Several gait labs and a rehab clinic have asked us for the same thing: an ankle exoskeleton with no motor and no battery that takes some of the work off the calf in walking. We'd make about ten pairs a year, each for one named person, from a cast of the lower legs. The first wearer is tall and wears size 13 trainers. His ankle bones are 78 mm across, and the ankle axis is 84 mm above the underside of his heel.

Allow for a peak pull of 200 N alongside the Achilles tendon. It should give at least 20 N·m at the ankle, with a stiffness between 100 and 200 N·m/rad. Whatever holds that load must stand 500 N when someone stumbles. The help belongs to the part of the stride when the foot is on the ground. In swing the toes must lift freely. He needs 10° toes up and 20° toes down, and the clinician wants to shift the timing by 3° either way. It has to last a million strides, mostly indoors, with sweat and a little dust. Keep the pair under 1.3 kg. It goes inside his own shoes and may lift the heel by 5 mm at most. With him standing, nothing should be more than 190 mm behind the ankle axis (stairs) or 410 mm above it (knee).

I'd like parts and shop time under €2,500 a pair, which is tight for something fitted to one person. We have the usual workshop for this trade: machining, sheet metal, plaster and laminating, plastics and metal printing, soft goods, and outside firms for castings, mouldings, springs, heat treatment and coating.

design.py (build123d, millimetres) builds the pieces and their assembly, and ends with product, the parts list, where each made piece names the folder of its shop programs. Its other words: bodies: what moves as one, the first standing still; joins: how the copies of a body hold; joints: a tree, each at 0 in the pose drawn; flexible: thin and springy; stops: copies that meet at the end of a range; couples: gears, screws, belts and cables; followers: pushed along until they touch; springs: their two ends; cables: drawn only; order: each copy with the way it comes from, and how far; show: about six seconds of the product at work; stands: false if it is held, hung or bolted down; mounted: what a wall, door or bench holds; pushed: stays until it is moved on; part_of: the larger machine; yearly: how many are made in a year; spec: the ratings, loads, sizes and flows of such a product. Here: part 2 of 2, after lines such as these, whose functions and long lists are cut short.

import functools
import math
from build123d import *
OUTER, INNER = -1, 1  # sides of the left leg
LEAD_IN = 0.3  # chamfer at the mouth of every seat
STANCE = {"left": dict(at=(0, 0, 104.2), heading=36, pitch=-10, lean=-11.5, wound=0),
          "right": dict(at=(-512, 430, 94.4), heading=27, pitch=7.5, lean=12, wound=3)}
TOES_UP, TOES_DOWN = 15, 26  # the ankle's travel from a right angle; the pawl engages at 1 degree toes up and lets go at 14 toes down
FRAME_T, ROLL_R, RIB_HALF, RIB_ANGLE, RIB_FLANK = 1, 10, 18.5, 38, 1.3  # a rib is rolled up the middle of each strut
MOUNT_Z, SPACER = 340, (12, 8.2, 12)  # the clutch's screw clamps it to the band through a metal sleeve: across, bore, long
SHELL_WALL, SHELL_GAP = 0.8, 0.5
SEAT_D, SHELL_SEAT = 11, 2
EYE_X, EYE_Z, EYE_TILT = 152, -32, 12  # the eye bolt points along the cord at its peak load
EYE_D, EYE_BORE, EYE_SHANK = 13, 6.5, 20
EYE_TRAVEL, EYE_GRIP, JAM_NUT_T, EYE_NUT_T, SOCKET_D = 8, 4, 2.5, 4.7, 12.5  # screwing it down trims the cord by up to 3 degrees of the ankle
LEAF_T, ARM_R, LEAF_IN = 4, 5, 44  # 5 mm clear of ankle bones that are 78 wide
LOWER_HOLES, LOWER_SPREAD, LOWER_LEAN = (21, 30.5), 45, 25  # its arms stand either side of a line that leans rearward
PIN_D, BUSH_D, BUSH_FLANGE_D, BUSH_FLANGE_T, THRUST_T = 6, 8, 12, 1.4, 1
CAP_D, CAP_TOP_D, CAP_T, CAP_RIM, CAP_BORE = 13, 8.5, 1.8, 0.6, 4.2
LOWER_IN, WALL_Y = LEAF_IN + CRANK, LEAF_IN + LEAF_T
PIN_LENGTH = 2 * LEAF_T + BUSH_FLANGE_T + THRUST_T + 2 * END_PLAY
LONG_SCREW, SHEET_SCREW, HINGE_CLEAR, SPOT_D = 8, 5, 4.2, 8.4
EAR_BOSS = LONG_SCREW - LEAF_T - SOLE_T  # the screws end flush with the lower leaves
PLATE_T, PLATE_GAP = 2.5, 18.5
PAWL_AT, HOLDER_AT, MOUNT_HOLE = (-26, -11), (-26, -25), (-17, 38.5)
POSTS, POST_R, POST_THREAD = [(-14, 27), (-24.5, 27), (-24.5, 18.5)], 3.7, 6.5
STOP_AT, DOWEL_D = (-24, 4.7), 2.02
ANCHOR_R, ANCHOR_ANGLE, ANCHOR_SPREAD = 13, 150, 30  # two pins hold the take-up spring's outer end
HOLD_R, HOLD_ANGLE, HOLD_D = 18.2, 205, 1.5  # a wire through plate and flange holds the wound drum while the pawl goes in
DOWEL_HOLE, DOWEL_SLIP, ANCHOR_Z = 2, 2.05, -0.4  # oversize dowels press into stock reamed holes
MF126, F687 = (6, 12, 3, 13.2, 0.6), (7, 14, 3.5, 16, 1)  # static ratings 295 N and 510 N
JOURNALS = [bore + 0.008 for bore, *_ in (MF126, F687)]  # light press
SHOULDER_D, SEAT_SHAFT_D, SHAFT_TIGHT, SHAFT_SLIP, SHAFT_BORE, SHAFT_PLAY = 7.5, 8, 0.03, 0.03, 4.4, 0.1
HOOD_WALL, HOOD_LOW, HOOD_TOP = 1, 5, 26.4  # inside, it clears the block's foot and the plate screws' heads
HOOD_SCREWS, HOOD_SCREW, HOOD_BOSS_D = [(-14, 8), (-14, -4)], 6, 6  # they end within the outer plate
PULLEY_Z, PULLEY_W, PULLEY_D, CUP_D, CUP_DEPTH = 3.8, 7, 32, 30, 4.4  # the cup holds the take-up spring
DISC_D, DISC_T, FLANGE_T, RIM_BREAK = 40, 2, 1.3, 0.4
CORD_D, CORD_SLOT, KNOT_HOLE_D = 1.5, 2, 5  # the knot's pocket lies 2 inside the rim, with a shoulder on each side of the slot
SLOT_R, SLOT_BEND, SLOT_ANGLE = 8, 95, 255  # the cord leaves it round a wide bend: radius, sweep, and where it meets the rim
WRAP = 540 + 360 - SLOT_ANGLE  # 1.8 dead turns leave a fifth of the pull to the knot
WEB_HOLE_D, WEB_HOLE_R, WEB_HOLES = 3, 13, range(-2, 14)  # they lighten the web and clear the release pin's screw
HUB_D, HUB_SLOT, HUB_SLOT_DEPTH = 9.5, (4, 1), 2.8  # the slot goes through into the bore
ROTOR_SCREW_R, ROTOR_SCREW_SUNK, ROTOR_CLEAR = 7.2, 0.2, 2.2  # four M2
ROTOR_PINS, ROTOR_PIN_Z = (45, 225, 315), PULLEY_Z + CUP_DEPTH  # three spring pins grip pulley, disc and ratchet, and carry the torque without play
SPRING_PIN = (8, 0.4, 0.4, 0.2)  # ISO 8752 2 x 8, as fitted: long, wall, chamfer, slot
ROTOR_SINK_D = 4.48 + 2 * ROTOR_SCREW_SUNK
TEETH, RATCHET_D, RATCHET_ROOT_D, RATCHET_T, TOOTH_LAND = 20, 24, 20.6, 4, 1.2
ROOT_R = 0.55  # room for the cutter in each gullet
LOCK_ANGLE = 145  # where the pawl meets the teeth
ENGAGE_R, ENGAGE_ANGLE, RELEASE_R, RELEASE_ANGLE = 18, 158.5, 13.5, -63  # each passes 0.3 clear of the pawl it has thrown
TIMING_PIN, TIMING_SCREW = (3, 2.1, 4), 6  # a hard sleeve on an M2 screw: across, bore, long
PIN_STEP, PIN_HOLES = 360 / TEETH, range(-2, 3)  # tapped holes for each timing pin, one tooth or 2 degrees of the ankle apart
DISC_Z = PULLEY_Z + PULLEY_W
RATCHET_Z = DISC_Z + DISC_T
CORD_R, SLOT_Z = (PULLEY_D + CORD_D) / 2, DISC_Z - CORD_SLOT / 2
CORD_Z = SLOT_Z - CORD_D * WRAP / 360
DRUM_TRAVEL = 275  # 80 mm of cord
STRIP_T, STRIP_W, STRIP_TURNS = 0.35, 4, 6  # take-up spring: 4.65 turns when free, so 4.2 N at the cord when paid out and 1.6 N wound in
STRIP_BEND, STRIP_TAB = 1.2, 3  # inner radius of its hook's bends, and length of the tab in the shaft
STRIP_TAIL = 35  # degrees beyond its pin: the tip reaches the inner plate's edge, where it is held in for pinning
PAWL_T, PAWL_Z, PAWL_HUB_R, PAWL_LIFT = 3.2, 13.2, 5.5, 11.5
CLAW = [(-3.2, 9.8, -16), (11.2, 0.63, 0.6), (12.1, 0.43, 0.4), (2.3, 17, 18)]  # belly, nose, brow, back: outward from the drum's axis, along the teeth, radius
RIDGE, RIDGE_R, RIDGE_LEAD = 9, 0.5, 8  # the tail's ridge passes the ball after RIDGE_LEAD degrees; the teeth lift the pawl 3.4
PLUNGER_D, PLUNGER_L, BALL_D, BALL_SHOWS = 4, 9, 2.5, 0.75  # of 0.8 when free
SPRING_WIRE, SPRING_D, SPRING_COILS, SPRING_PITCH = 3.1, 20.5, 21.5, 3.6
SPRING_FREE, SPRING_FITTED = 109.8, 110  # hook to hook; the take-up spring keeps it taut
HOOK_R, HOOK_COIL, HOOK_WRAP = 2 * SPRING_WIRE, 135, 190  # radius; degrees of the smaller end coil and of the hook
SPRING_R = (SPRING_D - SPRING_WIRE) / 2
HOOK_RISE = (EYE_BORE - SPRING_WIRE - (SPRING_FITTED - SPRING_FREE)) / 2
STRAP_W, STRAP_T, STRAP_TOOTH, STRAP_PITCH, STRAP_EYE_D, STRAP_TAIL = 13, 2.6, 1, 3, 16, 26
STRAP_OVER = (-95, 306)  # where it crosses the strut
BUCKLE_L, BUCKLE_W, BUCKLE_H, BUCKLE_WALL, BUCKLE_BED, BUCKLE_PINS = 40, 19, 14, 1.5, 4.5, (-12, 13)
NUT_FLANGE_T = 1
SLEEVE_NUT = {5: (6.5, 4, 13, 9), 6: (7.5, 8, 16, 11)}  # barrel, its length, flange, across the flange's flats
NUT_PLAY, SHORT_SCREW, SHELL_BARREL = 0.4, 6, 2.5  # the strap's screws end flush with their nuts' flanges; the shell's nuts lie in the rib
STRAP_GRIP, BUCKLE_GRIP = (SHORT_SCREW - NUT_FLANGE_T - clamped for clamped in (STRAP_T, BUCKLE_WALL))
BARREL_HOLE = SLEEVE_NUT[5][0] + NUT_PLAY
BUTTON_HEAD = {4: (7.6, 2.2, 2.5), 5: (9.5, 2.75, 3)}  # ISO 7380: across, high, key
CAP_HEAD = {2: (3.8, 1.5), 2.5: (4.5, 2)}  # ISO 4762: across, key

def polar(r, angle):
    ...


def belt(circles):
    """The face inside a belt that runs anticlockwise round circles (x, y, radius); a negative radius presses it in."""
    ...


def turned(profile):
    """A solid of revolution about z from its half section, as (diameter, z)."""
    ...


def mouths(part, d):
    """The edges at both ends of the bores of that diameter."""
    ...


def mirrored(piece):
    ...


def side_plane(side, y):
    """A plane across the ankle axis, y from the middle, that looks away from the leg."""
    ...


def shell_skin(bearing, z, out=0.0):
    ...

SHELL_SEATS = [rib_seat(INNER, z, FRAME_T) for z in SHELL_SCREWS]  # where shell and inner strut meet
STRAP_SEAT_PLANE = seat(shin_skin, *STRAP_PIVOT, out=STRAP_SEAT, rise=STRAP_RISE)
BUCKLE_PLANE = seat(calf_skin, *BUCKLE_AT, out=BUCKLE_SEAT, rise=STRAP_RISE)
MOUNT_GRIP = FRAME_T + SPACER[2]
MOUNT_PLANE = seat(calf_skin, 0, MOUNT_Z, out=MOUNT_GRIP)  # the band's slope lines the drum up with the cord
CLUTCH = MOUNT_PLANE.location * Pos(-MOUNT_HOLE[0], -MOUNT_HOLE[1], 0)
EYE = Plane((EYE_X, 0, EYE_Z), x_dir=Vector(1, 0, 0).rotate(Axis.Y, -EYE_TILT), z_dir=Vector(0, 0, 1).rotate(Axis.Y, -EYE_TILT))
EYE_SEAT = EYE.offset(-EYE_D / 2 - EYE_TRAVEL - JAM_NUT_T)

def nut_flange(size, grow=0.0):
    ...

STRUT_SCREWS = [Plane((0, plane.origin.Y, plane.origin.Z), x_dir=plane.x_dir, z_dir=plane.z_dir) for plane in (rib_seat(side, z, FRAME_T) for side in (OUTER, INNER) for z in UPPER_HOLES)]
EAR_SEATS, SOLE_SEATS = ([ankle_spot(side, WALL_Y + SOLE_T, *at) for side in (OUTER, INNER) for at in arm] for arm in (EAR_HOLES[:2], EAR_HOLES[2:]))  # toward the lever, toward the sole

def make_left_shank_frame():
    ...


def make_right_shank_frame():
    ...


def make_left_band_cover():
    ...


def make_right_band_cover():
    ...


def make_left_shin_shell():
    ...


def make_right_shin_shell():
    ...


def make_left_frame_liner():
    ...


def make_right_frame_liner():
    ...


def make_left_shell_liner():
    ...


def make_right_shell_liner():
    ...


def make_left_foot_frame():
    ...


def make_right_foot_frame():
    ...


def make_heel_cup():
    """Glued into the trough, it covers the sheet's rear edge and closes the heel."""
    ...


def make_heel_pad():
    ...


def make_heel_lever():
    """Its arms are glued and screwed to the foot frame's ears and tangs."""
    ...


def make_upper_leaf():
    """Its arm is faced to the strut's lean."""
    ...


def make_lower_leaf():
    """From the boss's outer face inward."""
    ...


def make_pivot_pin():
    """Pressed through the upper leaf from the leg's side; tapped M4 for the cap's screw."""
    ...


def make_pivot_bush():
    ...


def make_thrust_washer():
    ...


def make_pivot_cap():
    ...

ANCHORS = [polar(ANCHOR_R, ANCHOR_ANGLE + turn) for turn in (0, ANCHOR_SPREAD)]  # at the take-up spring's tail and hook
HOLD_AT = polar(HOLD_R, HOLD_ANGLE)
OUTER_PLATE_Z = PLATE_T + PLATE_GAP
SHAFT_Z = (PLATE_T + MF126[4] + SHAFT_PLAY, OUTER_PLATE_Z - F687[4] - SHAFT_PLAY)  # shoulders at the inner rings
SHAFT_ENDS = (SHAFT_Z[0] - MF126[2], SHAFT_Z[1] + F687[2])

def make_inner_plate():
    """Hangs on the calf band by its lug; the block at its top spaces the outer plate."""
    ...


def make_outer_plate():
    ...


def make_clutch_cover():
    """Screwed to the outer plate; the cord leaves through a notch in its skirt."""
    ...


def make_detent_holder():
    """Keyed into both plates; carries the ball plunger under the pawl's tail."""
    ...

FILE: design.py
def shaft_profile(hub, seat):
    """A hollow shaft as (diameter, z) from its open end: journal, shoulder, hub, a tight seat between two heights, a sliding one, journal."""
    (start, end), (first, last), (small, large) = SHAFT_ENDS, SHAFT_Z, JOURNALS
    tight, slip = SEAT_SHAFT_D + SHAFT_TIGHT, SEAT_SHAFT_D - SHAFT_SLIP
    return [(small - 2 * LEAD_IN, start), (small, start + LEAD_IN), (small, first), (SHOULDER_D, first), (SHOULDER_D, hub - 0.5), (HUB_D, hub), (HUB_D, seat[0]),
            (tight, seat[0]), (tight, seat[1] - LEAD_IN), (slip, seat[1]), (slip, last), (large, last), (large, end - LEAD_IN), (large - 2 * LEAD_IN, end)]


def drum_shaft_profile():
    return shaft_profile(PULLEY_Z + 0.1, (PULLEY_Z + CUP_DEPTH, DISC_Z))


def pawl_shaft_profile():
    return shaft_profile(PAWL_Z - 1.5, (PAWL_Z, PAWL_Z + PAWL_T + LEAD_IN))


SHAFT_BORE_END = SHAFT_ENDS[1] - 3.5


def hollow_shaft(profile):
    cone = SHAFT_BORE / 2 / math.tan(math.radians(59))
    return turned([(SHAFT_BORE, SHAFT_ENDS[0]), *profile, (0, SHAFT_ENDS[1]), (0, SHAFT_BORE_END + cone), (SHAFT_BORE, SHAFT_BORE_END)])


HUB_SLOT_PLANE = Plane((*polar(HUB_D / 2, ANCHOR_ANGLE), PULLEY_Z + 0.2 + STRIP_W / 2), x_dir=(0, 0, 1), z_dir=(*polar(1, ANCHOR_ANGLE), 0))


def make_drum_shaft():
    with BuildPart() as shaft:
        add(hollow_shaft(drum_shaft_profile()))
        with BuildSketch(HUB_SLOT_PLANE):  # takes the take-up spring's inner end
            SlotOverall(*HUB_SLOT)
        extrude(amount=HUB_SLOT_DEPTH, both=True, mode=Mode.SUBTRACT)
    return shaft.part


def make_pawl_shaft():
    return hollow_shaft(pawl_shaft_profile())


def rotor_screws():
    return [polar(ROTOR_SCREW_R, angle) for angle in range(0, 360, 90)]


def rotor_pins():
    return [polar(ROTOR_SCREW_R, angle) for angle in ROTOR_PINS]


SLOT_CENTRE = polar(PULLEY_D / 2 - SLOT_R, SLOT_ANGLE)


def in_slot(back, r=SLOT_R + CORD_SLOT / 2):
    """A point of the cord's slot, so many degrees round its bend from the rim."""
    return tuple(Vector(SLOT_CENTRE) + Vector(polar(r, SLOT_ANGLE - back)))[:2]


KNOT_AT = in_slot(SLOT_BEND)


def web_holes():
    return [polar(WEB_HOLE_R, RELEASE_ANGLE + k * PIN_STEP) for k in WEB_HOLES]


def make_pulley():
    """Cord drum with its back flange, hollow for the take-up spring; a pocket in its web holds the cord's knot."""
    with BuildSketch(Plane.XY.offset(PULLEY_W)) as slot:
        with Locations(SLOT_CENTRE):
            Circle(SLOT_R + CORD_SLOT)
            Circle(SLOT_R, mode=Mode.SUBTRACT)
        Polygon(SLOT_CENTRE, in_slot(SLOT_BEND, PULLEY_D), in_slot(4, PULLEY_D), align=None, mode=Mode.INTERSECT)
        with Locations(KNOT_AT):
            Circle(KNOT_HOLE_D / 2)
    with BuildPart() as pulley:
        add(turned([(CUP_D, 0), (DISC_D, 0), (DISC_D, FLANGE_T - RIM_BREAK), (DISC_D - 2 * RIM_BREAK, FLANGE_T), (PULLEY_D, FLANGE_T), (PULLEY_D, PULLEY_W),
                    (SEAT_SHAFT_D, PULLEY_W), (SEAT_SHAFT_D, CUP_DEPTH), (CUP_D, CUP_DEPTH)]))
        chamfer(mouths(pulley, SEAT_SHAFT_D), LEAD_IN)
        with Locations(*rotor_screws()):
            Hole(1)  # M2
        with Locations(*rotor_pins()):
            Hole(DOWEL_HOLE / 2)
        with Locations(*web_holes()):
            Hole(WEB_HOLE_D / 2)
        with Locations(HOLD_AT):
            Hole(HOLD_D / 2)
        extrude(slot.sketch, -CORD_SLOT, mode=Mode.SUBTRACT)
    return pulley.part


def timing_holes():
    return [polar(r, angle + k * PIN_STEP) for r, angle in ((ENGAGE_R, ENGAGE_ANGLE), (RELEASE_R, RELEASE_ANGLE)) for k in PIN_HOLES]


def make_pin_disc():
    """Its large hole rings the upper half of the cord's knot, and the ratchet shuts it in."""
    with BuildPart() as disc:
        with BuildSketch():
            Circle(DISC_D / 2)
        extrude(amount=DISC_T)
        Hole(SEAT_SHAFT_D / 2)
        chamfer(mouths(disc, SEAT_SHAFT_D), LEAD_IN)
        chamfer(min(mouths(disc, DISC_D), key=lambda edge: edge.center().Z), RIM_BREAK)
        with Locations(KNOT_AT):
            Hole(KNOT_HOLE_D / 2)
        with Locations(*rotor_pins()):
            Hole(DOWEL_HOLE / 2)
        with Locations(*rotor_screws()):
            Hole(ROTOR_CLEAR / 2)
        with Locations(*timing_holes()):
            Hole(1)  # M2
    return disc.part


def ratchet_outline(root_r=ROOT_R):
    """Teeth with radial faces that look anticlockwise, the way the cord pulls."""
    corners = []
    for k in range(TEETH):
        face = LOCK_ANGLE + k * 360 / TEETH
        corners += [polar(RATCHET_D / 2, face - TOOTH_LAND), polar(RATCHET_D / 2, face), polar(RATCHET_ROOT_D / 2, face)]
    with BuildSketch() as teeth:
        Polygon(*corners, align=None)
        fillet([v for v in teeth.vertices() if math.hypot(v.X, v.Y) < RATCHET_D / 2 - 1], root_r)
    return teeth.sketch.face()


@functools.cache
def make_ratchet():
    outline = ratchet_outline()
    with BuildPart() as ratchet:
        extrude(outline, RATCHET_T)
        Hole(SEAT_SHAFT_D / 2)
        chamfer(mouths(ratchet, SEAT_SHAFT_D), LEAD_IN)
        with Locations(*rotor_pins()):
            Hole(DOWEL_HOLE / 2)
        with Locations(*[(*at, RATCHET_T) for at in rotor_screws()]):
            CounterSinkHole(ROTOR_CLEAR / 2, ROTOR_SINK_D / 2, counter_sink_angle=90)
    return ratchet.part


def pawl_outline():
    """About its pivot, as it lies in the teeth: a curved claw, and a tail whose two faces meet in a ridge."""
    claw = [(*list(Vector(out, along).rotate(Axis.Z, LOCK_ANGLE) - Vector(PAWL_AT))[:2], r) for out, along, r in CLAW]
    hub = (0, 0, PAWL_HUB_R)
    return belt([*claw, hub, (*polar(RIDGE, -90 - RIDGE_LEAD), RIDGE_R), hub])


def make_pawl():
    with BuildPart() as pawl:
        extrude(pawl_outline(), PAWL_T)
        Hole(SEAT_SHAFT_D / 2)
        chamfer(mouths(pawl, SEAT_SHAFT_D), LEAD_IN)
    return pawl.part


def spring_half(length):
    """The middle of the wire, from halfway up the body to the upper hook's tip: coils, end coil, turn-up, leg and hook."""
    pitch = SPRING_PITCH + (length - SPRING_FREE) / SPRING_COILS
    small = pitch * HOOK_R / SPRING_R
    quarters = range(round(2 * SPRING_COILS))
    coils = [Edge.make_helix(pitch, pitch / 4, SPRING_R, center=(0, 0, SPRING_FITTED / 2 + k * pitch / 4)).rotate(Axis.Z, 90 * (k - len(quarters))) for k in quarters]
    end_coil = Edge.make_helix(small, small * HOOK_COIL / 360, HOOK_R, center=(SPRING_R - HOOK_R, 0, (coils[-1] @ 1).Z))
    at, heading = end_coil @ 1, end_coil % 1
    level = Vector(heading.X, heading.Y).normalized()
    turn_up = Edge.make_tangent_arc(at, heading, at + (level + Vector(0, 0, heading.dot(level) / (1 - heading.Z))) * HOOK_R)
    leg = Edge.make_line(turn_up @ 1, Vector((turn_up @ 1).X, (turn_up @ 1).Y, (SPRING_FITTED + length) / 2 - HOOK_R))
    across, up = polar(HOOK_R, 180 - HOOK_WRAP)
    return [*coils, end_coil, turn_up, leg, Edge.make_tangent_arc(leg @ 1, (0, 0, 1), leg @ 1 + Vector(HOOK_R + across, 0, up))]


@functools.cache
def make_main_spring():
    upper = spring_half(SPRING_FITTED)
    lower = [edge.rotate(Axis((0, 0, SPRING_FITTED / 2), (0, 1, 0)), 180) for edge in upper]
    path = Wire(lower + upper)
    with BuildPart() as spring:
        with BuildSketch(Plane(path @ 0, z_dir=path % 0)):
            Circle(SPRING_WIRE / 2)
        sweep(path=path)
    return spring.part


# ======== Bought parts

def hex_socket(z, key, depth):
    with BuildPart() as socket:
        with BuildSketch(Plane.XY.offset(z)):
            RegularPolygon(key / 2, 6, major_radius=False)
        extrude(amount=-depth)
    return socket.part


def shank_profile(d, length, top=0):
    return [(d, top), (d, -length + 0.12 * d), (0.76 * d, -length), (0, -length)]


def domed_screw(d, length, head, high, rim, flat):
    with BuildPart() as screw:
        with BuildSketch(Plane.XZ):
            with BuildLine():
                Polyline((head / 2, rim), (head / 2, 0), *[(across / 2, z) for across, z in shank_profile(d, length)], (0, high), (flat / 2, high))
                RadiusArc((flat / 2, high), (head / 2, rim), head * 0.55)
            make_face()
        revolve(axis=Axis.Z)
    return screw.part


@functools.cache
def make_button_screw(d, length):
    head, high, key = BUTTON_HEAD[d]
    with BuildPart() as screw:
        add(domed_screw(d, length, head, high, 0.15 * high, key * 1.25))
        add(hex_socket(high, key, 0.6 * high), mode=Mode.SUBTRACT)
    return screw.part


def make_mount_screw():
    """ISO 7045 M6 x 16."""
    with BuildPart() as screw:
        add(domed_screw(6, 16, 12, 4.6, 2, 6))
        with BuildSketch(Plane.XY.offset(4.6)):
            Rectangle(6.5, 1.3)
            Rectangle(1.3, 6.5)
        extrude(amount=-2.8, mode=Mode.SUBTRACT)
    return screw.part


def make_cap_screw(d, length):
    """ISO 4762."""
    head, key = CAP_HEAD[d]
    with BuildPart() as screw:
        add(turned([(0, d), (head - d / 6, d), (head, 0.9 * d), (head, 0), *shank_profile(d, length)]))
        add(hex_socket(d, key, 0.55 * d), mode=Mode.SUBTRACT)
    return screw.part


def make_tube(outside, bore, length):
    return turned([(bore, 0), (outside, 0), (outside, length), (bore, length)])


def make_rotor_screw():
    """ISO 10642 M2 x 8."""
    with BuildPart() as screw:
        add(turned([(0, 0), (4.48, 0), *shank_profile(2, 8, -1.24)]))
        add(hex_socket(0, 1.3, 0.8), mode=Mode.SUBTRACT)
    return screw.part


def make_dowel(length):
    """Hardened and ground, 0.02 oversize."""
    return turned([(0, 0), (DOWEL_D - 0.4, 0), (DOWEL_D, 0.2), (DOWEL_D, length - 0.2), (DOWEL_D - 0.4, length), (0, length)])


def make_spring_pin():
    length, wall, lead, slot = SPRING_PIN
    bore, tip = DOWEL_HOLE - 2 * wall, DOWEL_HOLE - wall
    with BuildPart() as pin:
        add(turned([(bore, 0), (tip, 0), (DOWEL_HOLE, lead), (DOWEL_HOLE, length - lead), (tip, length), (bore, length)]))
        Box(DOWEL_HOLE, slot, length, align=(Align.MIN, Align.CENTER, Align.MIN), mode=Mode.SUBTRACT)
    return pin.part


def make_sleeve_nut(size, short=None):
    barrel, length, *_ = SLEEVE_NUT[size]
    with BuildPart() as nut:
        extrude(nut_flange(size), NUT_FLANGE_T, dir=(0, 0, -1))
        Cylinder(barrel / 2, short or length, align=(Align.CENTER, Align.CENTER, Align.MIN))
        Hole(size / 2)
    return nut.part


def make_eye_bolt():
    """About the middle of its eye; threaded all the way, with no collar."""
    with BuildPart() as bolt:
        Torus((EYE_D + EYE_BORE) / 4, (EYE_D - EYE_BORE) / 4, rotation=(90, 0, 0))
        add(turned([(0, 2 - EYE_D / 2), (3, 2 - EYE_D / 2), *shank_profile(5, EYE_D / 2 + EYE_SHANK, -EYE_D / 2)]))
    return bolt.part


def make_eye_nut(high):
    """M5."""
    with BuildPart() as nut:
        with BuildSketch():
            RegularPolygon(4, 6, major_radius=False)
        extrude(amount=high)
        add(turned([(5, 0), (7.9, 0), (9.4, 0.5), (9.4, high - 0.5), (7.9, high), (5, high)]), mode=Mode.INTERSECT)
    return nut.part


def make_bearing_outer_ring(size):
    """The flange bears on z = 0, the ring lies below."""
    bore, outside, wide, flange, thick = size
    low, land = thick - wide, outside - 0.28 * (outside - bore)
    return turned([(land, low), (outside - 0.3, low), (outside, low + 0.15), (outside, 0), (flange, 0), (flange, thick), (land, thick)])


def make_bearing_inner_ring(size):
    """With its cage and ten balls."""
    bore, outside, wide, _, top = size
    low, middle, land, cage = top - wide, top - wide / 2, bore + 0.28 * (outside - bore), outside - 0.29 * (outside - bore)
    with BuildPart() as ring:
        add(turned([(bore, low + 0.2), (bore + 0.4, low), (land, low), (land, middle - 0.3), (cage, middle - 0.3), (cage, middle + 0.3), (land, middle + 0.3), (land, top),
                    (bore + 0.4, top), (bore, top - 0.2)]))
        with Locations((0, 0, middle)):
            with PolarLocations((bore + outside) / 4 - 0.15, 10):
                Sphere((outside - bore) / 8)
    return ring.part


def make_plunger_body():
    """Its mouth is at z = 0, the slot for a screwdriver at the far end."""
    with BuildPart() as body:
        add(turned([(BALL_D + 0.04, 0), (PLUNGER_D - 0.8, 0), *shank_profile(PLUNGER_D, PLUNGER_L, -0.4), (0, -BALL_D - 0.1), (BALL_D + 0.04, -BALL_D - 0.1)]))
        with Locations((0, 0, -PLUNGER_L)):
            Box(PLUNGER_D, 0.6, 2, mode=Mode.SUBTRACT)
    return body.part


def make_plunger_ball():
    with BuildPart() as ball:
        Sphere(BALL_D / 2)
    return ball.part


def wound_angle(unit):
    """How far the drum stands wound in from where the engage pin has set the pawl."""
    return STANCE[unit]["wound"] * 360 / TEETH


def make_take_up_spring(unit):
    """A flat spiral from the anchor pins inward to the slot in the drum shaft; paying out winds it tighter.

    Its outer end is hooked over one pin and its tail bears under the other, so that it can't swivel and the coils stay clear of each other and of the cup.
    """
    start, end, bend = ANCHOR_R - (DOWEL_D + STRIP_T) / 2, HUB_D / 2 + STRIP_T, STRIP_BEND + STRIP_T / 2
    foot, crown = start + bend, start + DOWEL_D + STRIP_T - bend  # the centres of the hook's bends, from the drum's axis
    half = math.degrees(math.acos((foot ** 2 + crown ** 2 - 4 * bend ** 2) / (2 * foot * crown)))
    rise = math.degrees(math.asin(crown * math.sin(math.radians(half)) / (2 * bend)))
    first, last, steps = ANCHOR_ANGLE + ANCHOR_SPREAD + half, ANCHOR_ANGLE + 360 * STRIP_TURNS - wound_angle(unit), 16 * STRIP_TURNS
    with BuildPart() as spring:
        with BuildSketch():
            with BuildLine():
                ends = []
                for out in (-STRIP_T / 2, STRIP_T / 2):
                    coils = Spline([polar(start + (end - start) * k / steps + out, first + (last - first) * k / steps) for k in range(steps + 1)])
                    at, heading = coils @ 0, polar(1, first - 90)
                    for radius, turn in ((bend - out, rise), (bend + out, -2 * (rise + half)), (bend - out, rise), (start + out, half - ANCHOR_SPREAD - STRIP_TAIL)):
                        arc = JernArc(at, heading, radius, turn)
                        at, heading = arc @ 1, arc % 1
                    ends.append((coils @ 1, at))
                for across in zip(*ends):
                    Line(*across)
            make_face()
        extrude(amount=STRIP_W)
        with Locations(Rot(0, 0, last) * Pos(end - STRIP_TAB / 2, (STRIP_T - HUB_SLOT[1]) / 2, STRIP_W / 2)):
            Box(STRIP_TAB, STRIP_T, HUB_SLOT[0] - HUB_SLOT[1])
    return spring.part


def make_anchor_knot():
    """The cord's upper end, a stopper knot in the pocket of pulley and disc."""
    return turned([(0, 0), (3, 0), (4.6, 0.9), (4.6, 1.6), (3.8, 2), (4.6, 2.8), (2.4, 3.6), (0, 3.6)])


LOOP_R = SPRING_WIRE / 2 + CORD_D / 2
KNOT_Z = LOOP_R + 4


def make_cord_knot():
    """The cord's lower end, hitched round the spring's hook, which lies along y."""
    with BuildPart() as knot:
        Torus(LOOP_R, CORD_D / 2, rotation=(90, 0, 0))
        add(turned([(0, LOOP_R), (1.2, LOOP_R), (3.6, LOOP_R + 1.2), (2.8, LOOP_R + 2), (3.6, LOOP_R + 2.8), (CORD_D, KNOT_Z), (0, KNOT_Z)]))
    return knot.part


STRAP_BED = BUCKLE_PLANE.offset(BUCKLE_BED)


def strap_runs():
    """The strap's underside from its pivot to its tip, as curves, each with the outward normals at its start and end."""
    pivot, bed = STRAP_SEAT_PLANE, STRAP_BED
    start, entry, leave = pivot.from_local_coords((STRAP_EYE_D / 2, 0)), bed.from_local_coords((-BUCKLE_L / 2, 0)), bed.from_local_coords((BUCKLE_L / 2, 0))
    free = Edge.make_spline([start, shell_skin(*STRAP_OVER, SHELL_WALL + 2), entry], [pivot.x_dir, bed.x_dir])
    tail = Edge.make_tangent_arc(leave, bed.x_dir, bed.from_local_coords((BUCKLE_L / 2 + STRAP_TAIL, 0, -3)))
    return [(free, pivot.z_dir, bed.z_dir), (Edge.make_line(entry, leave), bed.z_dir, bed.z_dir), (tail, bed.z_dir, bed.z_dir)]


def strap_section(runs, s, thick, wide=STRAP_W):
    """Across the strap, s along it from where it enters the buckle."""
    s += runs[0][0].length
    for curve, first, last in runs:
        if s <= curve.length + 1e-6:
            break
        s -= curve.length
    t = s / curve.length
    across = (first * (1 - t) + last * t).cross(curve % t).normalized()
    point, up = curve @ t, (curve % t).cross(across)
    return Face(Wire.make_polygon([point + across * (wide * y) + up * (thick * z) for y, z in ((-0.5, 0), (0.5, 0), (0.5, 1), (-0.5, 1))]))


CATCH_S = 3 * STRAP_PITCH  # the tooth that the buckle's catch holds


@functools.cache
def make_left_strap():
    runs = strap_runs()
    start, end = -runs[0][0].length, runs[1][0].length + runs[2][0].length
    stations = [(start, STRAP_T), (start + 5, STRAP_T), (start + 10, STRAP_T)]
    for k in range(math.ceil((start + 15) / STRAP_PITCH), math.floor((end - 12) / STRAP_PITCH)):
        stations += [(k * STRAP_PITCH - 0.3, STRAP_T - STRAP_TOOTH), (k * STRAP_PITCH, STRAP_T), (k * STRAP_PITCH + 0.8, STRAP_T)]
    sections = [strap_section(runs, *station) for station in stations] + [strap_section(runs, end - 4, STRAP_T), strap_section(runs, end, STRAP_T - STRAP_TOOTH, STRAP_W - 4)]
    with BuildPart() as strap:
        loft(sections, ruled=True)
        with BuildSketch(STRAP_SEAT_PLANE):
            Circle(STRAP_EYE_D / 2 - 0.5)
            Rectangle(STRAP_EYE_D / 2, STRAP_W, align=(Align.MIN, Align.CENTER))
            Circle(BARREL_HOLE / 2, mode=Mode.SUBTRACT)
        extrude(amount=STRAP_T)
    return strap.part


def make_right_strap():
    return mirrored(make_left_strap())


PIN_HEIGHT = BUCKLE_H - 3


def make_buckle_base():
    """A channel with two ribs for the strap to ride on, and the pins of catch and lever."""
    with BuildPart() as base:
        with BuildSketch(Plane.XZ):
            add(belt([(BUCKLE_L / 2 - 2, 2, 2), (BUCKLE_PINS[1], PIN_HEIGHT, 3), (0, BUCKLE_H + 4, -9), (BUCKLE_PINS[0], PIN_HEIGHT, 3), (2 - BUCKLE_L / 2, 2, 2)]))
        extrude(amount=BUCKLE_W / 2, both=True)
        with Locations((0, 0, BUCKLE_WALL)):
            Box(BUCKLE_L + 2, BUCKLE_W - 2 * BUCKLE_WALL, BUCKLE_H, align=(Align.CENTER, Align.CENTER, Align.MIN), mode=Mode.SUBTRACT)
        for x in BUCKLE_PINS:
            with Locations((x, 0, BUCKLE_BED / 2)):
                Box(3, BUCKLE_W - BUCKLE_WALL, BUCKLE_BED)
            with Locations((x, 0, PIN_HEIGHT)):
                Cylinder(1.25, BUCKLE_W + 1.5, rotation=(90, 0, 0))
        Hole(BARREL_HOLE / 2, BUCKLE_WALL)
    return base.part


def make_buckle_catch():
    """Its nose stands in front of one tooth of the strap; a thumb on its tab lifts it."""
    x, tooth, root = BUCKLE_PINS[0], CATCH_S - BUCKLE_L / 2 - 0.3, BUCKLE_BED + STRAP_T - STRAP_TOOTH
    with BuildPart() as catch:
        with BuildSketch(Plane.XZ):
            Polygon((tooth, root + 0.05), (tooth + 0.3, root + 1.1), (x + 3, PIN_HEIGHT), (x + 2, BUCKLE_H + 1), (x - 10, BUCKLE_H + 3), (x - 10, BUCKLE_H + 1), (x - 3, PIN_HEIGHT - 1), align=None)
            with Locations((x, PIN_HEIGHT)):
                Circle(1.3, mode=Mode.SUBTRACT)
        extrude(amount=BUCKLE_W / 2 - BUCKLE_WALL - 0.2, both=True)
    return catch.part


def make_buckle_lever():
    """Lifted again and again, it draws the strap in tooth by tooth."""
    x = BUCKLE_PINS[1]
    with BuildPart() as lever:
        with BuildSketch(Plane.XZ):
            add(belt([(x, PIN_HEIGHT, 3.6), (x + 9, BUCKLE_H + 3, 1), (x - 3, BUCKLE_H + 1.5, 3), (x - 6.5, BUCKLE_H + 1, 1)]))
            with Locations((x, PIN_HEIGHT)):
                Circle(1.3, mode=Mode.SUBTRACT)
        extrude(amount=BUCKLE_W / 2 - BUCKLE_WALL - 0.2, both=True)
    return lever.part


# ======== Places

UNITS = list(STANCE)


def foot(unit):
    s = STANCE[unit]
    return Pos(*s["at"]) * Rot(0, 0, s["heading"]) * Rot(0, s["pitch"], 0)


def shank(unit):
    return foot(unit) * Rot(0, STANCE[unit]["lean"] - STANCE[unit]["pitch"], 0)


def clutch(unit):
    return shank(unit) * CLUTCH


def rotor(unit):
    return clutch(unit) * Rot(0, 0, -wound_angle(unit))


def on_shank(unit, plane):
    """A plane of the left shank frame, on either leg."""
    flip = (lambda v: v) if unit == "left" else (lambda v: Vector(v.X, -v.Y, v.Z))
    return shank(unit) * Plane(flip(plane.origin), x_dir=flip(plane.x_dir), z_dir=flip(plane.z_dir)).location


def point(place, *at):
    return (place * Pos(*at)).position


def way(place, *direction):
    return point(place, *direction) - place.position


def cord_exit(unit):
    return point(clutch(unit), -CORD_R, 0, CORD_Z)


def spring_line(unit):
    """At the spring's lower hook, z toward the drum, x across the leg."""
    hook = point(foot(unit), *EYE.origin)
    up = (cord_exit(unit) - hook).normalized()
    across = way(foot(unit), 0, 1, 0)
    return Plane(hook + up * HOOK_RISE, x_dir=across - up * across.dot(up), z_dir=up).location


def hinges(place, y, lean=0):
    """The four hinges' places at y from the middle of each ankle, y up and z outward; lean swings their lower side rearward."""
    return [place(unit) * side_plane(side, y).location * Rot(0, 0, 90 + (90 - lean) * side) for unit in UNITS for side in (OUTER, INNER)]


def bearings(z, flip):
    return [clutch(unit) * Pos(*at, z) * Rot(flip, 0, 0) for unit in UNITS for at in ((0, 0), PAWL_AT)]


TIMING_AT = [polar(ENGAGE_R, ENGAGE_ANGLE), polar(RELEASE_R, RELEASE_ANGLE)]
RIDGE_AT = polar(RIDGE, -90 - RIDGE_LEAD)
BALL_Y = PAWL_AT[1] + RIDGE_AT[1] - math.sqrt((RIDGE_R + BALL_D / 2) ** 2 - RIDGE_AT[0] ** 2)
BALL = Pos(PAWL_AT[0], BALL_Y, PAWL_Z + PAWL_T / 2) * Rot(-90, 0, 0)

if __name__ == "__main__":
    upper_leaf, lower_leaf, pivot_pin, pivot_bush = make_upper_leaf(), make_lower_leaf(), make_pivot_pin(), make_pivot_bush()
    thrust_washer, pivot_cap, inner_plate, outer_plate = make_thrust_washer(), make_pivot_cap(), make_inner_plate(), make_outer_plate()
    heel_lever, timing_pin, plate_screw, rotor_screw = make_heel_lever(), make_tube(*TIMING_PIN), make_cap_screw(2.5, 8), make_rotor_screw()
    small_seats, large_seats = bearings(PLATE_T + SHAFT_PLAY, 0), bearings(OUTER_PLATE_Z - SHAFT_PLAY, 180)
    assembly = Compound(children=[
        foot("left") * make_left_foot_frame(),  # Left foot frame-1
        foot("right") * make_right_foot_frame(),  # Right foot frame-1
        *[foot(u) * heel_lever for u in UNITS],  # Heel lever
        *[foot(u) * make_heel_cup() for u in UNITS],  # Heel cup
        *[foot(u) * make_heel_pad() for u in UNITS],  # Heel pad
        shank("left") * make_left_shank_frame(),  # Left shank frame-1
        shank("right") * make_right_shank_frame(),  # Right shank frame-1

        shank("left") * make_left_band_cover(),  # Left band cover-1
        shank("right") * make_right_band_cover(),  # Right band cover-1
        shank("left") * make_left_shin_shell(),  # Left shin shell-1
        shank("right") * make_right_shin_shell(),  # Right shin shell-1
        shank("left") * make_left_frame_liner(),  # Left frame liner-1
        shank("right") * make_right_frame_liner(),  # Right frame liner-1
        shank("left") * make_left_shell_liner(),  # Left shell liner-1
        shank("right") * make_right_shell_liner(),  # Right shell liner-1
        shank("left") * make_left_strap(),  # Left strap-1
        shank("right") * make_right_strap(),  # Right strap-1
        *[on_shank(u, BUCKLE_PLANE) * make_buckle_base() for u in UNITS],  # Buckle base
        *[on_shank(u, BUCKLE_PLANE) * make_buckle_catch() for u in UNITS],  # Buckle catch
        *[on_shank(u, BUCKLE_PLANE) * make_buckle_lever() for u in UNITS],  # Buckle lever
        *[on_shank(u, p.offset(SHELL_SEAT)) * make_button_screw(5, SHORT_SCREW) for u in UNITS for p in SHELL_SEATS],  # Shell screw
        *[on_shank(u, p) * make_button_screw(5, SHORT_SCREW) for u in UNITS for p in (STRAP_SEAT_PLANE.offset(STRAP_T), BUCKLE_PLANE.offset(BUCKLE_WALL))],  # Strap screw
        *[on_shank(u, p.offset(-FRAME_T)) * make_sleeve_nut(5, SHELL_BARREL) for u in UNITS for p in SHELL_SEATS],  # Shell nut
        *[on_shank(u, p) * make_sleeve_nut(5) for u in UNITS for p in (STRAP_SEAT_PLANE.offset(-STRAP_GRIP), BUCKLE_PLANE.offset(-BUCKLE_GRIP))],  # Strap nut
        *[at * upper_leaf for at in hinges(shank, LEAF_IN)],  # Upper leaf
        *[at * Rot(0, 180, 0) * lower_leaf for at in hinges(foot, LOWER_IN + LEAF_T, LOWER_LEAN)],  # Lower leaf
        *[at * pivot_pin for at in hinges(shank, LEAF_IN)],  # Pivot pin
        *[at * pivot_bush for at in hinges(foot, LOWER_IN - BUSH_FLANGE_T)],  # Pivot bush
        *[at * thrust_washer for at in hinges(foot, LOWER_IN + LEAF_T)],  # Thrust washer
        *[at * pivot_cap for at in hinges(shank, LEAF_IN + PIN_LENGTH)],  # Pivot cap
        *[at * make_button_screw(4, LONG_SCREW) for at in hinges(shank, LEAF_IN + PIN_LENGTH + CAP_T)],  # Cap screw
        *[shank(u) * p.location * make_button_screw(4, SHEET_SCREW) for u in UNITS for p in STRUT_SCREWS],  # Strut screw
        *[foot(u) * p.offset(EAR_BOSS).location * make_button_screw(4, LONG_SCREW) for u in UNITS for p in EAR_SEATS],  # Ear screw
        *[foot(u) * p.location * make_button_screw(4, SHEET_SCREW) for u in UNITS for p in SOLE_SEATS],  # Sole screw
        *[foot(u) * EYE.location * make_eye_bolt() for u in UNITS],  # Eye bolt
        *[foot(u) * EYE_SEAT.location * make_eye_nut(JAM_NUT_T) for u in UNITS],  # Jam nut
        *[foot(u) * EYE_SEAT.offset(-EYE_GRIP - EYE_NUT_T).location * make_eye_nut(EYE_NUT_T) for u in UNITS],  # Eye nut
        *[spring_line(u) * make_main_spring() for u in UNITS],  # Main spring
        *[spring_line(u) * Pos(0, 0, SPRING_FITTED) * Rot(0, 0, 90) * make_cord_knot() for u in UNITS],  # Cord knot
        *[clutch(u) * Pos(*MOUNT_HOLE, PLATE_T) * make_mount_screw() for u in UNITS],  # Mount screw
        *[shank(u) * MOUNT_PLANE.offset(-MOUNT_GRIP).location * make_sleeve_nut(6) for u in UNITS],  # Mount nut
        *[shank(u) * MOUNT_PLANE.offset(-SPACER[2]).location * make_tube(*SPACER) for u in UNITS],  # Mount spacer
        *[clutch(u) * inner_plate for u in UNITS],  # Inner plate
        *[clutch(u) * Pos(0, 0, OUTER_PLATE_Z) * outer_plate for u in UNITS],  # Outer plate
        *[clutch(u) * Pos(*at, OUTER_PLATE_Z + PLATE_T) * plate_screw for u in UNITS for at in POSTS],  # Plate screw
        *[clutch(u) * make_clutch_cover() for u in UNITS],  # Clutch cover
        *[clutch(u) * Pos(*at, HOOD_TOP + HOOD_WALL) * make_cap_screw(2.5, HOOD_SCREW) for u in UNITS for at in HOOD_SCREWS],  # Cover screw
        *[at * make_bearing_outer_ring(MF126) for at in small_seats],  # Bearing outer ring
        *[at * make_bearing_inner_ring(MF126) for at in small_seats],  # Bearing inner ring
        *[at * make_bearing_outer_ring(F687) for at in large_seats],  # Large bearing outer ring
        *[at * make_bearing_inner_ring(F687) for at in large_seats],  # Large bearing inner ring
        *[clutch(u) * Pos(*STOP_AT, 0) * make_dowel(24) for u in UNITS],  # Stop pin
        *[clutch(u) * Pos(*at, ANCHOR_Z) * make_dowel(8) for u in UNITS for at in ANCHORS],  # Anchor pin
        *[clutch(u) * Pos(*HOLDER_AT, 0) * make_detent_holder() for u in UNITS],  # Detent holder
        *[clutch(u) * BALL * Pos(0, 0, BALL_D / 2 - BALL_SHOWS) * make_plunger_body() for u in UNITS],  # Detent plunger
        *[clutch(u) * BALL * make_plunger_ball() for u in UNITS],  # Detent ball
        *[clutch(u) * Pos(*PAWL_AT, 0) * make_pawl_shaft() for u in UNITS],  # Pawl shaft
        *[clutch(u) * Pos(*PAWL_AT, PAWL_Z) * make_pawl() for u in UNITS],  # Pawl
        *[rotor(u) * make_drum_shaft() for u in UNITS],  # Drum shaft
        *[rotor(u) * Pos(0, 0, PULLEY_Z) * make_pulley() for u in UNITS],  # Pulley
        *[rotor(u) * Pos(0, 0, DISC_Z) * make_pin_disc() for u in UNITS],  # Pin disc
        *[rotor(u) * Pos(0, 0, RATCHET_Z) * make_ratchet() for u in UNITS],  # Ratchet
        *[rotor(u) * Pos(*at, RATCHET_Z + RATCHET_T - ROTOR_SCREW_SUNK) * rotor_screw for u in UNITS for at in rotor_screws()],  # Rotor screw
        *[rotor(u) * Pos(*at, ROTOR_PIN_Z) * make_spring_pin() for u in UNITS for at in rotor_pins()],  # Rotor pin
        *[rotor(u) * Pos(*TIMING_AT[0], RATCHET_Z) * timing_pin for u in UNITS],  # Engage pin
        *[rotor(u) * Pos(*TIMING_AT[1], RATCHET_Z) * timing_pin for u in UNITS],  # Release pin
        *[rotor(u) * Pos(*at, RATCHET_Z + TIMING_PIN[2]) * make_cap_screw(2, TIMING_SCREW) for u in UNITS for at in TIMING_AT],  # Timing screw
        clutch("left") * Pos(0, 0, PULLEY_Z + 0.2) * make_take_up_spring("left"),  # Left take-up spring-1
        clutch("right") * Pos(0, 0, PULLEY_Z + 0.2) * make_take_up_spring("right"),  # Right take-up spring-1
        *[rotor(u) * Pos(*KNOT_AT, DISC_Z - CORD_SLOT) * make_anchor_knot() for u in UNITS],  # Anchor knot
    ])


# ======== Product

def copies(name, unit, each=1):
    """The copies of a piece that belong to one unit, which has each of them."""
    first = UNITS.index(unit) * each
    return [f"{name}-{first + k + 1}" for k in range(each)]


def one(name, unit):
    return copies(name, unit)[0]


def own(name, unit):
    return f"{unit.title()} {name}-1"


def made(folder, material, finish):
    return {"folder": folder, "material": material, "finish": finish}


def tapped(size, pitch, z0, z1, male=False):
    return [{"male": male, "d": size, "pitch": pitch, "from": [0, 0, z0], "to": [0, 0, z1]}]


def ankle_range(unit):
    angle = STANCE[unit]["lean"] - STANCE[unit]["pitch"]
    return [-TOES_UP - angle, TOES_DOWN - angle]


def bearing(name, u, k):
    """Both rings of the drum's (k = 0) or the pawl's (1) bearing of that name."""
    return [copies(f"{name} {ring} ring", u, 2)[k] for ring in ("outer", "inner")]


def inner_rings(u, k):
    return [bearing(name, u, k)[1] for name in ("Bearing", "Large bearing")]


def bodies(u):
    parts = lambda *names: [copy for name in names for copy in (copies(name, u) if isinstance(name, str) else copies(name[0], u, name[1]))]
    return {
        f"{u} shank": [own(n, u) for n in ("shank frame", "band cover", "shin shell", "frame liner", "shell liner", "strap", "take-up spring")]
        + parts("Buckle base", "Buckle catch", "Buckle lever", ("Shell screw", 2), ("Strap screw", 2), ("Shell nut", 2), ("Strap nut", 2), ("Upper leaf", 2), ("Pivot pin", 2),
                ("Pivot cap", 2), ("Cap screw", 2), ("Strut screw", 4), "Mount screw", "Mount nut", "Mount spacer", "Inner plate", "Outer plate", ("Plate screw", 3), "Clutch cover", ("Cover screw", 2),
                ("Bearing outer ring", 2), ("Large bearing outer ring", 2), "Stop pin", ("Anchor pin", 2), "Detent holder", "Detent plunger"),
        f"{u} drum": inner_rings(u, 0) + parts("Anchor knot", "Drum shaft", "Pulley", "Pin disc", "Ratchet", ("Rotor screw", 4), ("Rotor pin", 3), "Engage pin", "Release pin", ("Timing screw", 2)),
        f"{u} pawl": inner_rings(u, 1) + parts("Pawl shaft", "Pawl"),
        f"{u} detent ball": parts("Detent ball"),
        f"{u} cord end": parts("Cord knot"),
    }


def joins(u):
    pressed = [*zip(copies("Pivot pin", u, 2), copies("Upper leaf", u, 2)), *zip(copies("Pivot bush", u, 2), copies("Lower leaf", u, 2))]
    pressed += [(one(a, u), one(b, u)) for a, b in (("Stop pin", "Inner plate"), ("Drum shaft", "Pulley"), ("Pawl shaft", "Pawl"))]
    pressed += [(pin, one("Inner plate", u)) for pin in copies("Anchor pin", u, 2)]
    pressed += [(pin, one(name, u)) for pin in copies("Rotor pin", u, 3) for name in ("Pulley", "Pin disc", "Ratchet")]
    pressed += [(ring, one(shaft, u)) for k, shaft in enumerate(("Drum shaft", "Pawl shaft")) for ring in inner_rings(u, k)]
    glued = [(own(a, u), own(b, u)) for a, b in (("frame liner", "shank frame"), ("shell liner", "shin shell"), ("band cover", "shank frame"))]
    glued += [(one("Heel cup", u), own("foot frame", u)), (one("Heel pad", u), one("Heel cup", u))]
    glued += [(one("Heel lever", u), own("foot frame", u)), (one("Mount nut", u), own("shank frame", u)), (one("Mount spacer", u), own("band cover", u))]  # toughened epoxy
    return [[*pair, "press"] for pair in pressed] + [[*pair, "glue"] for pair in glued]


def joints(u):
    rearward = way(clutch(u), 0, 0, 1)
    return [
        {"name": f"{u} ankle", "type": "hinge", "on": "feet", "moves": f"{u} shank", "at": point(foot(u), 0, 0, 0), "axis": way(foot(u), 0, 1, 0), "range": ankle_range(u), "holds_by": "load",
         "after": {f"{u} drum": wound_angle(u)}},  # the wearer turns it; while the pawl is out, the take-up spring keeps the drum in step
        {"name": f"{u} drum", "type": "hinge", "on": f"{u} shank", "moves": f"{u} drum", "at": point(clutch(u), 0, 0, DISC_Z), "axis": rearward,
         "range": [wound_angle(u) - DRUM_TRAVEL, wound_angle(u)], "after": {f"{u} ankle": ankle_range(u)[1]}},  # it also winds in under the clicking pawl, and pays out until the engage pin throws it
        {"name": f"{u} pawl", "type": "hinge", "on": f"{u} shank", "moves": f"{u} pawl", "at": point(clutch(u), *PAWL_AT, DISC_Z), "axis": rearward, "range": [0, PAWL_LIFT],
         "holds_by": [one("Detent ball", u), one("Pawl", u)], "after": {f"{u} drum": -2 * PIN_STEP}},  # it can lift once the engage pin has turned away
        {"name": f"{u} detent", "type": "slide", "on": f"{u} shank", "moves": f"{u} detent ball", "at": point(clutch(u) * BALL, 0, 0, 0), "axis": way(clutch(u), 0, 1, 0), "range": [-BALL_SHOWS, 0.8 - BALL_SHOWS]},
        # The knot hangs on the cord, and also swings a few degrees with the spring
        {"name": f"{u} cord", "type": "slide", "on": f"{u} shank", "moves": f"{u} cord end", "at": point(spring_line(u), 0, 0, SPRING_FITTED), "axis": way(spring_line(u), 0, 0, -1), "slack": True,
         "range": [math.radians(wound_angle(u) - DRUM_TRAVEL) * CORD_R, math.radians(wound_angle(u)) * CORD_R]},
    ]


def cord_way(u):
    """From the knot in the pulley, round the drum and down to the spring."""
    def lap(body, along):
        angle = SLOT_ANGLE + along
        return [f"{u} {body}", point(rotor(u), *polar(CORD_R, angle), SLOT_Z - (SLOT_Z - CORD_Z) * along / wrap), way(rotor(u), *polar(1, angle + 90), 0)]

    wrap, down = WRAP + wound_angle(u), way(spring_line(u), 0, 0, -1)
    slot = [[f"{u} drum", point(rotor(u), *in_slot(back, SLOT_R + CORD_D / 2), SLOT_Z), way(rotor(u), *polar(1, SLOT_ANGLE - back + 90), 0)] for back in (SLOT_BEND - 14, SLOT_BEND / 2)]
    laps = [lap("drum" if along < 360 else "shank", along) for along in range(0, round(wrap) - 30, 60)]
    return [*slot, *laps, [f"{u} shank", cord_exit(u), down], [f"{u} cord end", point(spring_line(u), 0, 0, SPRING_FITTED + KNOT_Z), down]]


# One stride, from foot flat: seconds, drum wound in, toes raised against the locked spring, pawl lifted
RIDING, FLAT = 3.6, wound_angle("right")  # the pawl on the tips of the teeth; the drum at foot flat
STRIDE = [(0, FLAT, 0, 0), (1, FLAT, 9, 0), (1.45, FLAT, 0, 0), (1.5, FLAT + 10, 0, RIDING), (1.8, 122, 0, RIDING), (1.9, 136, 0, PAWL_LIFT), (2.2, 180, 0, PAWL_LIFT),
          (3.3, 18, 0, PAWL_LIFT), (3.45, 0, 0, 0), (3.55, 10, 0, RIDING), (3.95, FLAT, 0, RIDING), (4, FLAT, 0, 0)]
ANKLE_PER_DRUM = CORD_R / EYE_X


def show():
    stride = STRIDE[-1][0]
    left = [(0, 0, 0, 0), *[(t - stride / 2, *state) for t, *state in STRIDE[8:-1]], *[(t + stride / 2, *state) for t, *state in STRIDE[:9]]]
    tracks = {"left": left, "right": STRIDE + [(t + stride, *state) for t, *state in STRIDE[1:3]]}
    times, moves = sorted({round(row[0], 2) for track in tracks.values() for row in track}), []
    for before, now in zip(times, times[1:]):
        move = {}
        for u, track in tracks.items():
            a, b = next(((a, b) for a, b in zip(track, track[1:]) if b[0] >= now - 1e-6), track[-2:])
            share = min((now - a[0]) / (b[0] - a[0]), 1)
            wound, raised, lifted = (p + (q - p) * share for p, q in zip(a[1:], b[1:]))
            turn = wound_angle(u) - wound
            move |= {f"{u} ankle": round(-turn * ANKLE_PER_DRUM - raised, 2), f"{u} drum": round(turn, 2), f"{u} pawl": round(lifted, 2)}
        moves.append({"move": move, "seconds": round(now - before, 2), "steady": True})
    return moves


def hinge_steps(u, k):
    """One hinge, built on the bench."""
    part = lambda name: copies(name, u, 2)[k]
    out = way(foot(u), 0, (OUTER, INNER)[k], 0)
    return [{"group": f"{u} lower leaf {k + 1}", "steps": [{"put": [part("Lower leaf")]}, {"put": [part("Pivot bush")], "from": -out, "travel": 10}]},
            {"group": f"{u} hinge {k + 1}", "steps": [
                {"put": [part("Upper leaf")]}, {"put": [part("Pivot pin")], "from": -out, "travel": 15}, {"put": [f"@{u} lower leaf {k + 1}"], "from": out, "travel": 12},
                *[{"put": [part(name)], "from": out, "travel": 12} for name in ("Thrust washer", "Pivot cap", "Cap screw")]]}]


def clutch_steps(u):
    """The clutch, stacked on its inner plate. The take-up spring's tail is held in and pinned, then its hook; the rotor is wound and held."""
    rear = way(clutch(u), 0, 0, 1)
    stack = lambda *names: [{"put": name if isinstance(name, list) else [name], "from": rear, "travel": 25} for name in names]
    pressed_on = lambda k: [{"put": bearing("Bearing", u, k), "from": -rear, "travel": 8}, *stack(bearing("Large bearing", u, k))]
    return [
        {"group": f"{u} rotor", "steps": [
            {"put": [one("Drum shaft", u)]}, *stack(one("Pulley", u), copies("Rotor pin", u, 3), one("Pin disc", u), one("Anchor knot", u), one("Ratchet", u), copies("Rotor screw", u, 4)),
            *stack([one("Engage pin", u), one("Release pin", u)], copies("Timing screw", u, 2)), {"put": [own("take-up spring", u)], "in_place": "wound"}, *pressed_on(0)]},
        {"group": f"{u} pawl", "steps": [{"put": [one("Pawl shaft", u)]}, *stack(one("Pawl", u)), *pressed_on(1)]},
        {"group": f"{u} clutch", "steps": [
            {"put": [one("Inner plate", u)]}, *stack(one("Stop pin", u), f"@{u} rotor"), {"put": copies("Anchor pin", u, 2), "from": -rear, "travel": 10},
            *stack(f"@{u} pawl", one("Detent holder", u), one("Outer plate", u), copies("Plate screw", u, 3)),
            {"put": [one("Detent plunger", u), one("Detent ball", u)], "from": way(clutch(u), 0, -1, 0), "travel": 15}]}]


def screw_steps(u, plane, nut, screw):
    out = way(on_shank(u, plane), 0, 0, 1)
    return [{"put": [nut], "from": -out, "travel": 12}, {"put": [screw], "from": out, "travel": 25}]


def order(u):
    sideways, up, rear, eye = way(foot(u), 0, 1, 0), way(foot(u), 0, 0, 1), way(clutch(u), 0, 0, 1), way(foot(u), *EYE.z_dir)
    cover = [{"put": [own("band cover", u)]}, {"put": [one(f"Buckle {n}", u) for n in ("base", "catch", "lever")], "from": way(on_shank(u, BUCKLE_PLANE), 0, 0, 1), "travel": 15},
             *screw_steps(u, BUCKLE_PLANE, copies("Strap nut", u, 2)[1], copies("Strap screw", u, 2)[1])]
    struts = [{"put": [own("shank frame", u)]}, *[{"put": [f"@{u} hinge {k + 1}"], "from": sideways * -side, "travel": 25} for k, side in enumerate((OUTER, INNER))]]
    struts += [{"put": [screw], "from": way(shank(u), *plane.z_dir), "travel": 15} for screw, plane in zip(copies("Strut screw", u, 4), STRUT_SCREWS)]
    steps = [*hinge_steps(u, 0), *hinge_steps(u, 1), *clutch_steps(u), {"group": f"{u} cover", "steps": cover}, {"group": f"{u} struts", "steps": struts}]
    steps += [{"put": [own("foot frame", u)], "from": up, "travel": 10}, {"put": [one("Heel lever", u)], "from": way(foot(u), 1, 0, 0), "travel": 110}]
    steps += [{"put": [one(name, u)], "from": way(foot(u), -1, 0, 1), "travel": 30} for name in ("Heel cup", "Heel pad")]
    steps += [{"put": [f"@{u} struts"], "from": up, "travel": 50}]
    steps += [{"put": copies(name, u, 4)[2 * k:2 * k + 2], "from": sideways * side, "travel": 15} for k, side in enumerate((OUTER, INNER)) for name in ("Ear screw", "Sole screw")]
    steps += [{"group": f"{u} spring", "steps": [{"put": [one("Main spring", u)]}, {"put": [one("Eye bolt", u)], "along": one("Main spring", u)}]}]
    steps += [{"put": [name], "from": eye * side, "travel": 45} for name, side in ((one("Jam nut", u), 1), (f"@{u} spring", 1), (one("Eye nut", u), -1))]
    steps += [{"put": [f"@{u} cover"], "from": rear, "travel": 90}, {"put": [one("Mount spacer", u)], "from": rear, "travel": 20}]
    steps += [{"put": [f"@{u} clutch"], "from": rear, "travel": 20}, *screw_steps(u, MOUNT_PLANE, one("Mount nut", u), one("Mount screw", u))]
    steps += [{"put": [own("shin shell", u)], "from": way(shank(u), -1, 0, 0), "travel": 80}]
    for plane, nut, screw in zip(SHELL_SEATS, copies("Shell nut", u, 2), copies("Shell screw", u, 2)):
        steps += screw_steps(u, plane, nut, screw)
    steps += [{"put": [own("strap", u)], "in_place": "threaded"}, *screw_steps(u, STRAP_SEAT_PLANE, copies("Strap nut", u, 2)[0], copies("Strap screw", u, 2)[0])]
    steps += [{"put": [own(name, u)], "path": [way(shank(u), x, 0, 0), way(shank(u), 0, 0, 360)]} for name, x in (("frame liner", -2), ("shell liner", 4))]
    steps += [{"put": [one("Cord knot", u)], "in_place": "tied"}, {"put": [one("Clutch cover", u)], "from": rear, "travel": 30}]
    return steps + [{"put": copies("Cover screw", u, 2), "from": rear, "travel": 15}]


BLACK, ALLOY, STAINLESS, TOOL_STEEL = "#1c1c1e", "aluminium 7075-T6", "stainless steel 303", "tool steel O1"
ARAMID = "#c08a40 fabric"
BEARING, LARGE_BEARING = "flanged ball bearing MF126 6x12x3, open", "flanged ball bearing F687 7x14x3.5, open"
BUCKLE, PLUNGER = "ratchet buckle for 13 mm ladder strap", "spring ball plunger M4x9, 2 to 5 N, with locking patch"

product = {
    "name": "Unpowered ankle exoskeleton, pair",
    "yearly": 10,
    "pieces": {
        **{f"{u.title()} {name}": made(f"{u}_{name.replace(' ', '_')}", ALLOY, f"{BLACK} paint") for u in UNITS for name in ("foot frame", "shank frame")},
        **{f"{u.title()} band cover": made(f"{u}_band_cover", "PA12", f"{BLACK} plastic") for u in UNITS},
        **{name: made(name.lower().replace(" ", "_"), "PA12", f"{BLACK} plastic") for name in ("Heel lever", "Heel cup", "Clutch cover")},
        "Heel pad": made("heel_pad", "felt", "white felt"),
        **{f"{u.title()} shin shell": made(f"{u}_shin_shell", "PA12", f"{BLACK} plastic") | {"flexible": True} for u in UNITS},  # springs open to let the leg in
        **{f"{u.title()} {name}": made(f"{u}_{name.replace(' ', '_')}", "foam", "white foam") for u in UNITS for name in ("frame liner", "shell liner")},
        **{name: made(name.lower().replace(" ", "_"), ALLOY, "aluminium") for name in (
            "Upper leaf", "Lower leaf", "Pivot cap", "Inner plate", "Outer plate", "Detent holder", "Pulley", "Pin disc", "Drum shaft", "Pawl shaft")},
        "Pivot pin": made("pivot_pin", "stainless steel 420", "stainless steel"),
        **{name: made(name.lower().replace(" ", "_"), "acetal (POM)", "white plastic") for name in ("Pivot bush", "Thrust washer")},
        **{name: made(name.lower(), TOOL_STEEL, "steel") for name in ("Ratchet", "Pawl")},
        "Main spring": made("main_spring", "spring steel", "#1d2f55 paint"),
        # Straps and take-up springs are the same parts on both legs, drawn as they lie
        **{f"{u.title()} strap": {"bought": "ladder strap 13 x 150", "material": "TPU", "finish": "black plastic", "grams": 6} for u in UNITS},
        **{f"{u.title()} take-up spring": {"bought": "flat spiral spring 4 x 0.35 x 320, 8.3 N mm/rad, outer end with hook and tail", "material": "stainless spring steel 301", "finish": "stainless steel", "grams": 3.5, "flexible": True} for u in UNITS},
        **{name: {"bought": "knot in aramid cord 1.5 mm, 2 kN", "material": "fabric", "finish": ARAMID, "grams": 0.1, "flexible": True} for name in ("Anchor knot", "Cord knot")},
        "Buckle base": {"bought": BUCKLE, "material": "aluminium 5052-H32", "finish": "#3a3b3f paint", "grams": 7},
        "Buckle catch": {"bought": BUCKLE, "material": "PA6-GF30", "finish": "black plastic", "grams": 1.3},
        "Buckle lever": {"bought": BUCKLE, "material": "PA6-GF30", "finish": "black plastic", "grams": 2.5},
        "Bearing outer ring": {"bought": BEARING, "material": "bearing steel 100Cr6", "finish": "steel", "grams": 0.7},
        "Bearing inner ring": {"bought": BEARING, "material": "bearing steel 100Cr6", "finish": "steel", "grams": 0.5},
        "Large bearing outer ring": {"bought": LARGE_BEARING, "material": "bearing steel 100Cr6", "finish": "steel", "grams": 1.5},
        "Large bearing inner ring": {"bought": LARGE_BEARING, "material": "bearing steel 100Cr6", "finish": "steel", "grams": 0.9},
        "Detent plunger": {"bought": PLUNGER, "material": STAINLESS, "finish": "stainless steel", "grams": 0.6, "threads": tapped(4, 0.7, -0.4, -PLUNGER_L, True)},
        "Detent ball": {"bought": PLUNGER, "material": "bearing steel 100Cr6", "finish": "steel", "grams": 0.06},
        "Eye bolt": {"bought": "eye screw M5x20, eye 13 x 6.5", "material": "stainless steel 304", "finish": "stainless steel", "grams": 4.7, "threads": tapped(5, 0.8, -EYE_D / 2, -EYE_D / 2 - EYE_SHANK, True)},
        "Jam nut": {"bought": "ISO4035 M5"},
        "Eye nut": {"bought": "ISO4032 M5"},
        **{name: {"bought": f"T-nut M5x{barrel}, flange with flats", "material": "stainless steel 304", "finish": "stainless steel", "grams": 1, "threads": tapped(5, 0.8, -NUT_FLANGE_T, barrel)}
           for name, barrel in (("Shell nut", SHELL_BARREL), ("Strap nut", SLEEVE_NUT[5][1]))},
        "Mount spacer": {"bought": "aluminium spacer 12 x 8.2 x 12", "material": "aluminium 6061-T6", "finish": "aluminium", "grams": 2},
        **{f"{name} pin": {"bought": "hardened steel spacer 3 x 2.1 x 4", "material": "bearing steel 100Cr6", "finish": "steel", "grams": 0.11} for name in ("Engage", "Release")},
        "Mount nut": {"bought": "T-nut M6x8, flange with flats", "material": "stainless steel 304", "finish": "stainless steel", "grams": 2.3, "threads": tapped(6, 1, -NUT_FLANGE_T, SLEEVE_NUT[6][1])},
        **{f"{name} screw": {"bought": size, "material": "stainless steel 304", "finish": "stainless steel"} for name, size in (
            ("Shell", "ISO7380 M5x6"), ("Strap", "ISO7380 M5x6"), ("Cap", "ISO7380 M4x8"), ("Strut", "ISO7380 M4x5"), ("Ear", "ISO7380 M4x8"), ("Sole", "ISO7380 M4x5"),
            ("Mount", "ISO7045 M6x16"), ("Plate", "ISO4762 M2.5x8"), ("Cover", "ISO4762 M2.5x6"), ("Rotor", "ISO10642 M2x8"), ("Timing", "ISO4762 M2x6"))},
        **{f"{name} pin": {"bought": f"hardened oversize dowel 2.02 x {length}", "material": "bearing steel 100Cr6", "finish": "steel", "grams": round(0.025 * length, 2)}
           for name, length in (("Stop", 24), ("Anchor", 8))},
        "Rotor pin": {"bought": "slotted spring pin ISO 8752 2x8", "material": "spring steel", "finish": "blackened steel", "grams": 0.12},
    },
    "bodies": {"feet": [own("foot frame", u) for u in UNITS], **bodies("left"), **bodies("right")},
    # Every screw also takes medium thread locker
    "joins": joins("left") + joins("right"),
    "joints": joints("left") + joints("right"),
    "stops": [{"joint": f"{u} pawl", "at": at, "between": [one("Pawl", u), one(other, u)]} for u in UNITS for at, other in ((0, "Ratchet"), (PAWL_LIFT, "Stop pin"))]
    + [{"joint": f"{u} drum", "at": wound_angle(u), "between": [one("Ratchet", u), one("Pawl", u)]} for u in UNITS],
    "couples": [{"follows": f"{u} cord", "drive": f"{u} drum", "ratio": math.radians(CORD_R), "cable": True} for u in UNITS],
    # The pins push the pawl past its ridge and the ball snaps it home; teeth lift it only part of the way, and it falls back
    "followers": [{"joint": f"{u} detent", "between": [one("Detent ball", u), one("Pawl", u)], "toward": 1} for u in UNITS]
    + [{"joint": f"{u} pawl", "between": [one(name, u) for name in ("Pawl", "Engage pin", "Release pin", "Ratchet")], "pushed": True} for u in UNITS],
    "springs": [{"copy": one("Main spring", u), "from": ["feet", point(spring_line(u), 0, 0, 0)], "to": [f"{u} cord end", point(spring_line(u), 0, 0, SPRING_FITTED)]} for u in UNITS]
    + [{"copy": own("take-up spring", u), "from": [f"{u} shank", point(clutch(u), *ANCHORS[1], PULLEY_Z + 2)], "to": [f"{u} drum", point(rotor(u) * HUB_SLOT_PLANE.location, 0, 0, -0.5)]} for u in UNITS],
    # No supply, board or wire: the only line is the cord. It wraps further round the pulley as the drum winds in
    "cables": [{"d": CORD_D, "finish": ARAMID, "through": cord_way(u)} for u in UNITS],
    "order": order("left") + order("right"),
    "show": show(),
    "stands": False,
    "mounted": [own("foot frame", u) for u in UNITS],
    "part_of": "wearer's legs and shoes",
    "spec": {"grams": 1006, "loads": [load for u in UNITS for load in (
        {"on": one("Eye bolt", u), "newtons": 200, "way": way(spring_line(u), 0, 0, 1)},
        {"on": one("Pulley", u), "newtons": 200, "way": way(spring_line(u), 0, 0, -1), "at": cord_exit(u)},
        {"joint": f"{u} drum", "newton_metres": 500 * CORD_R / 1000})]},
}
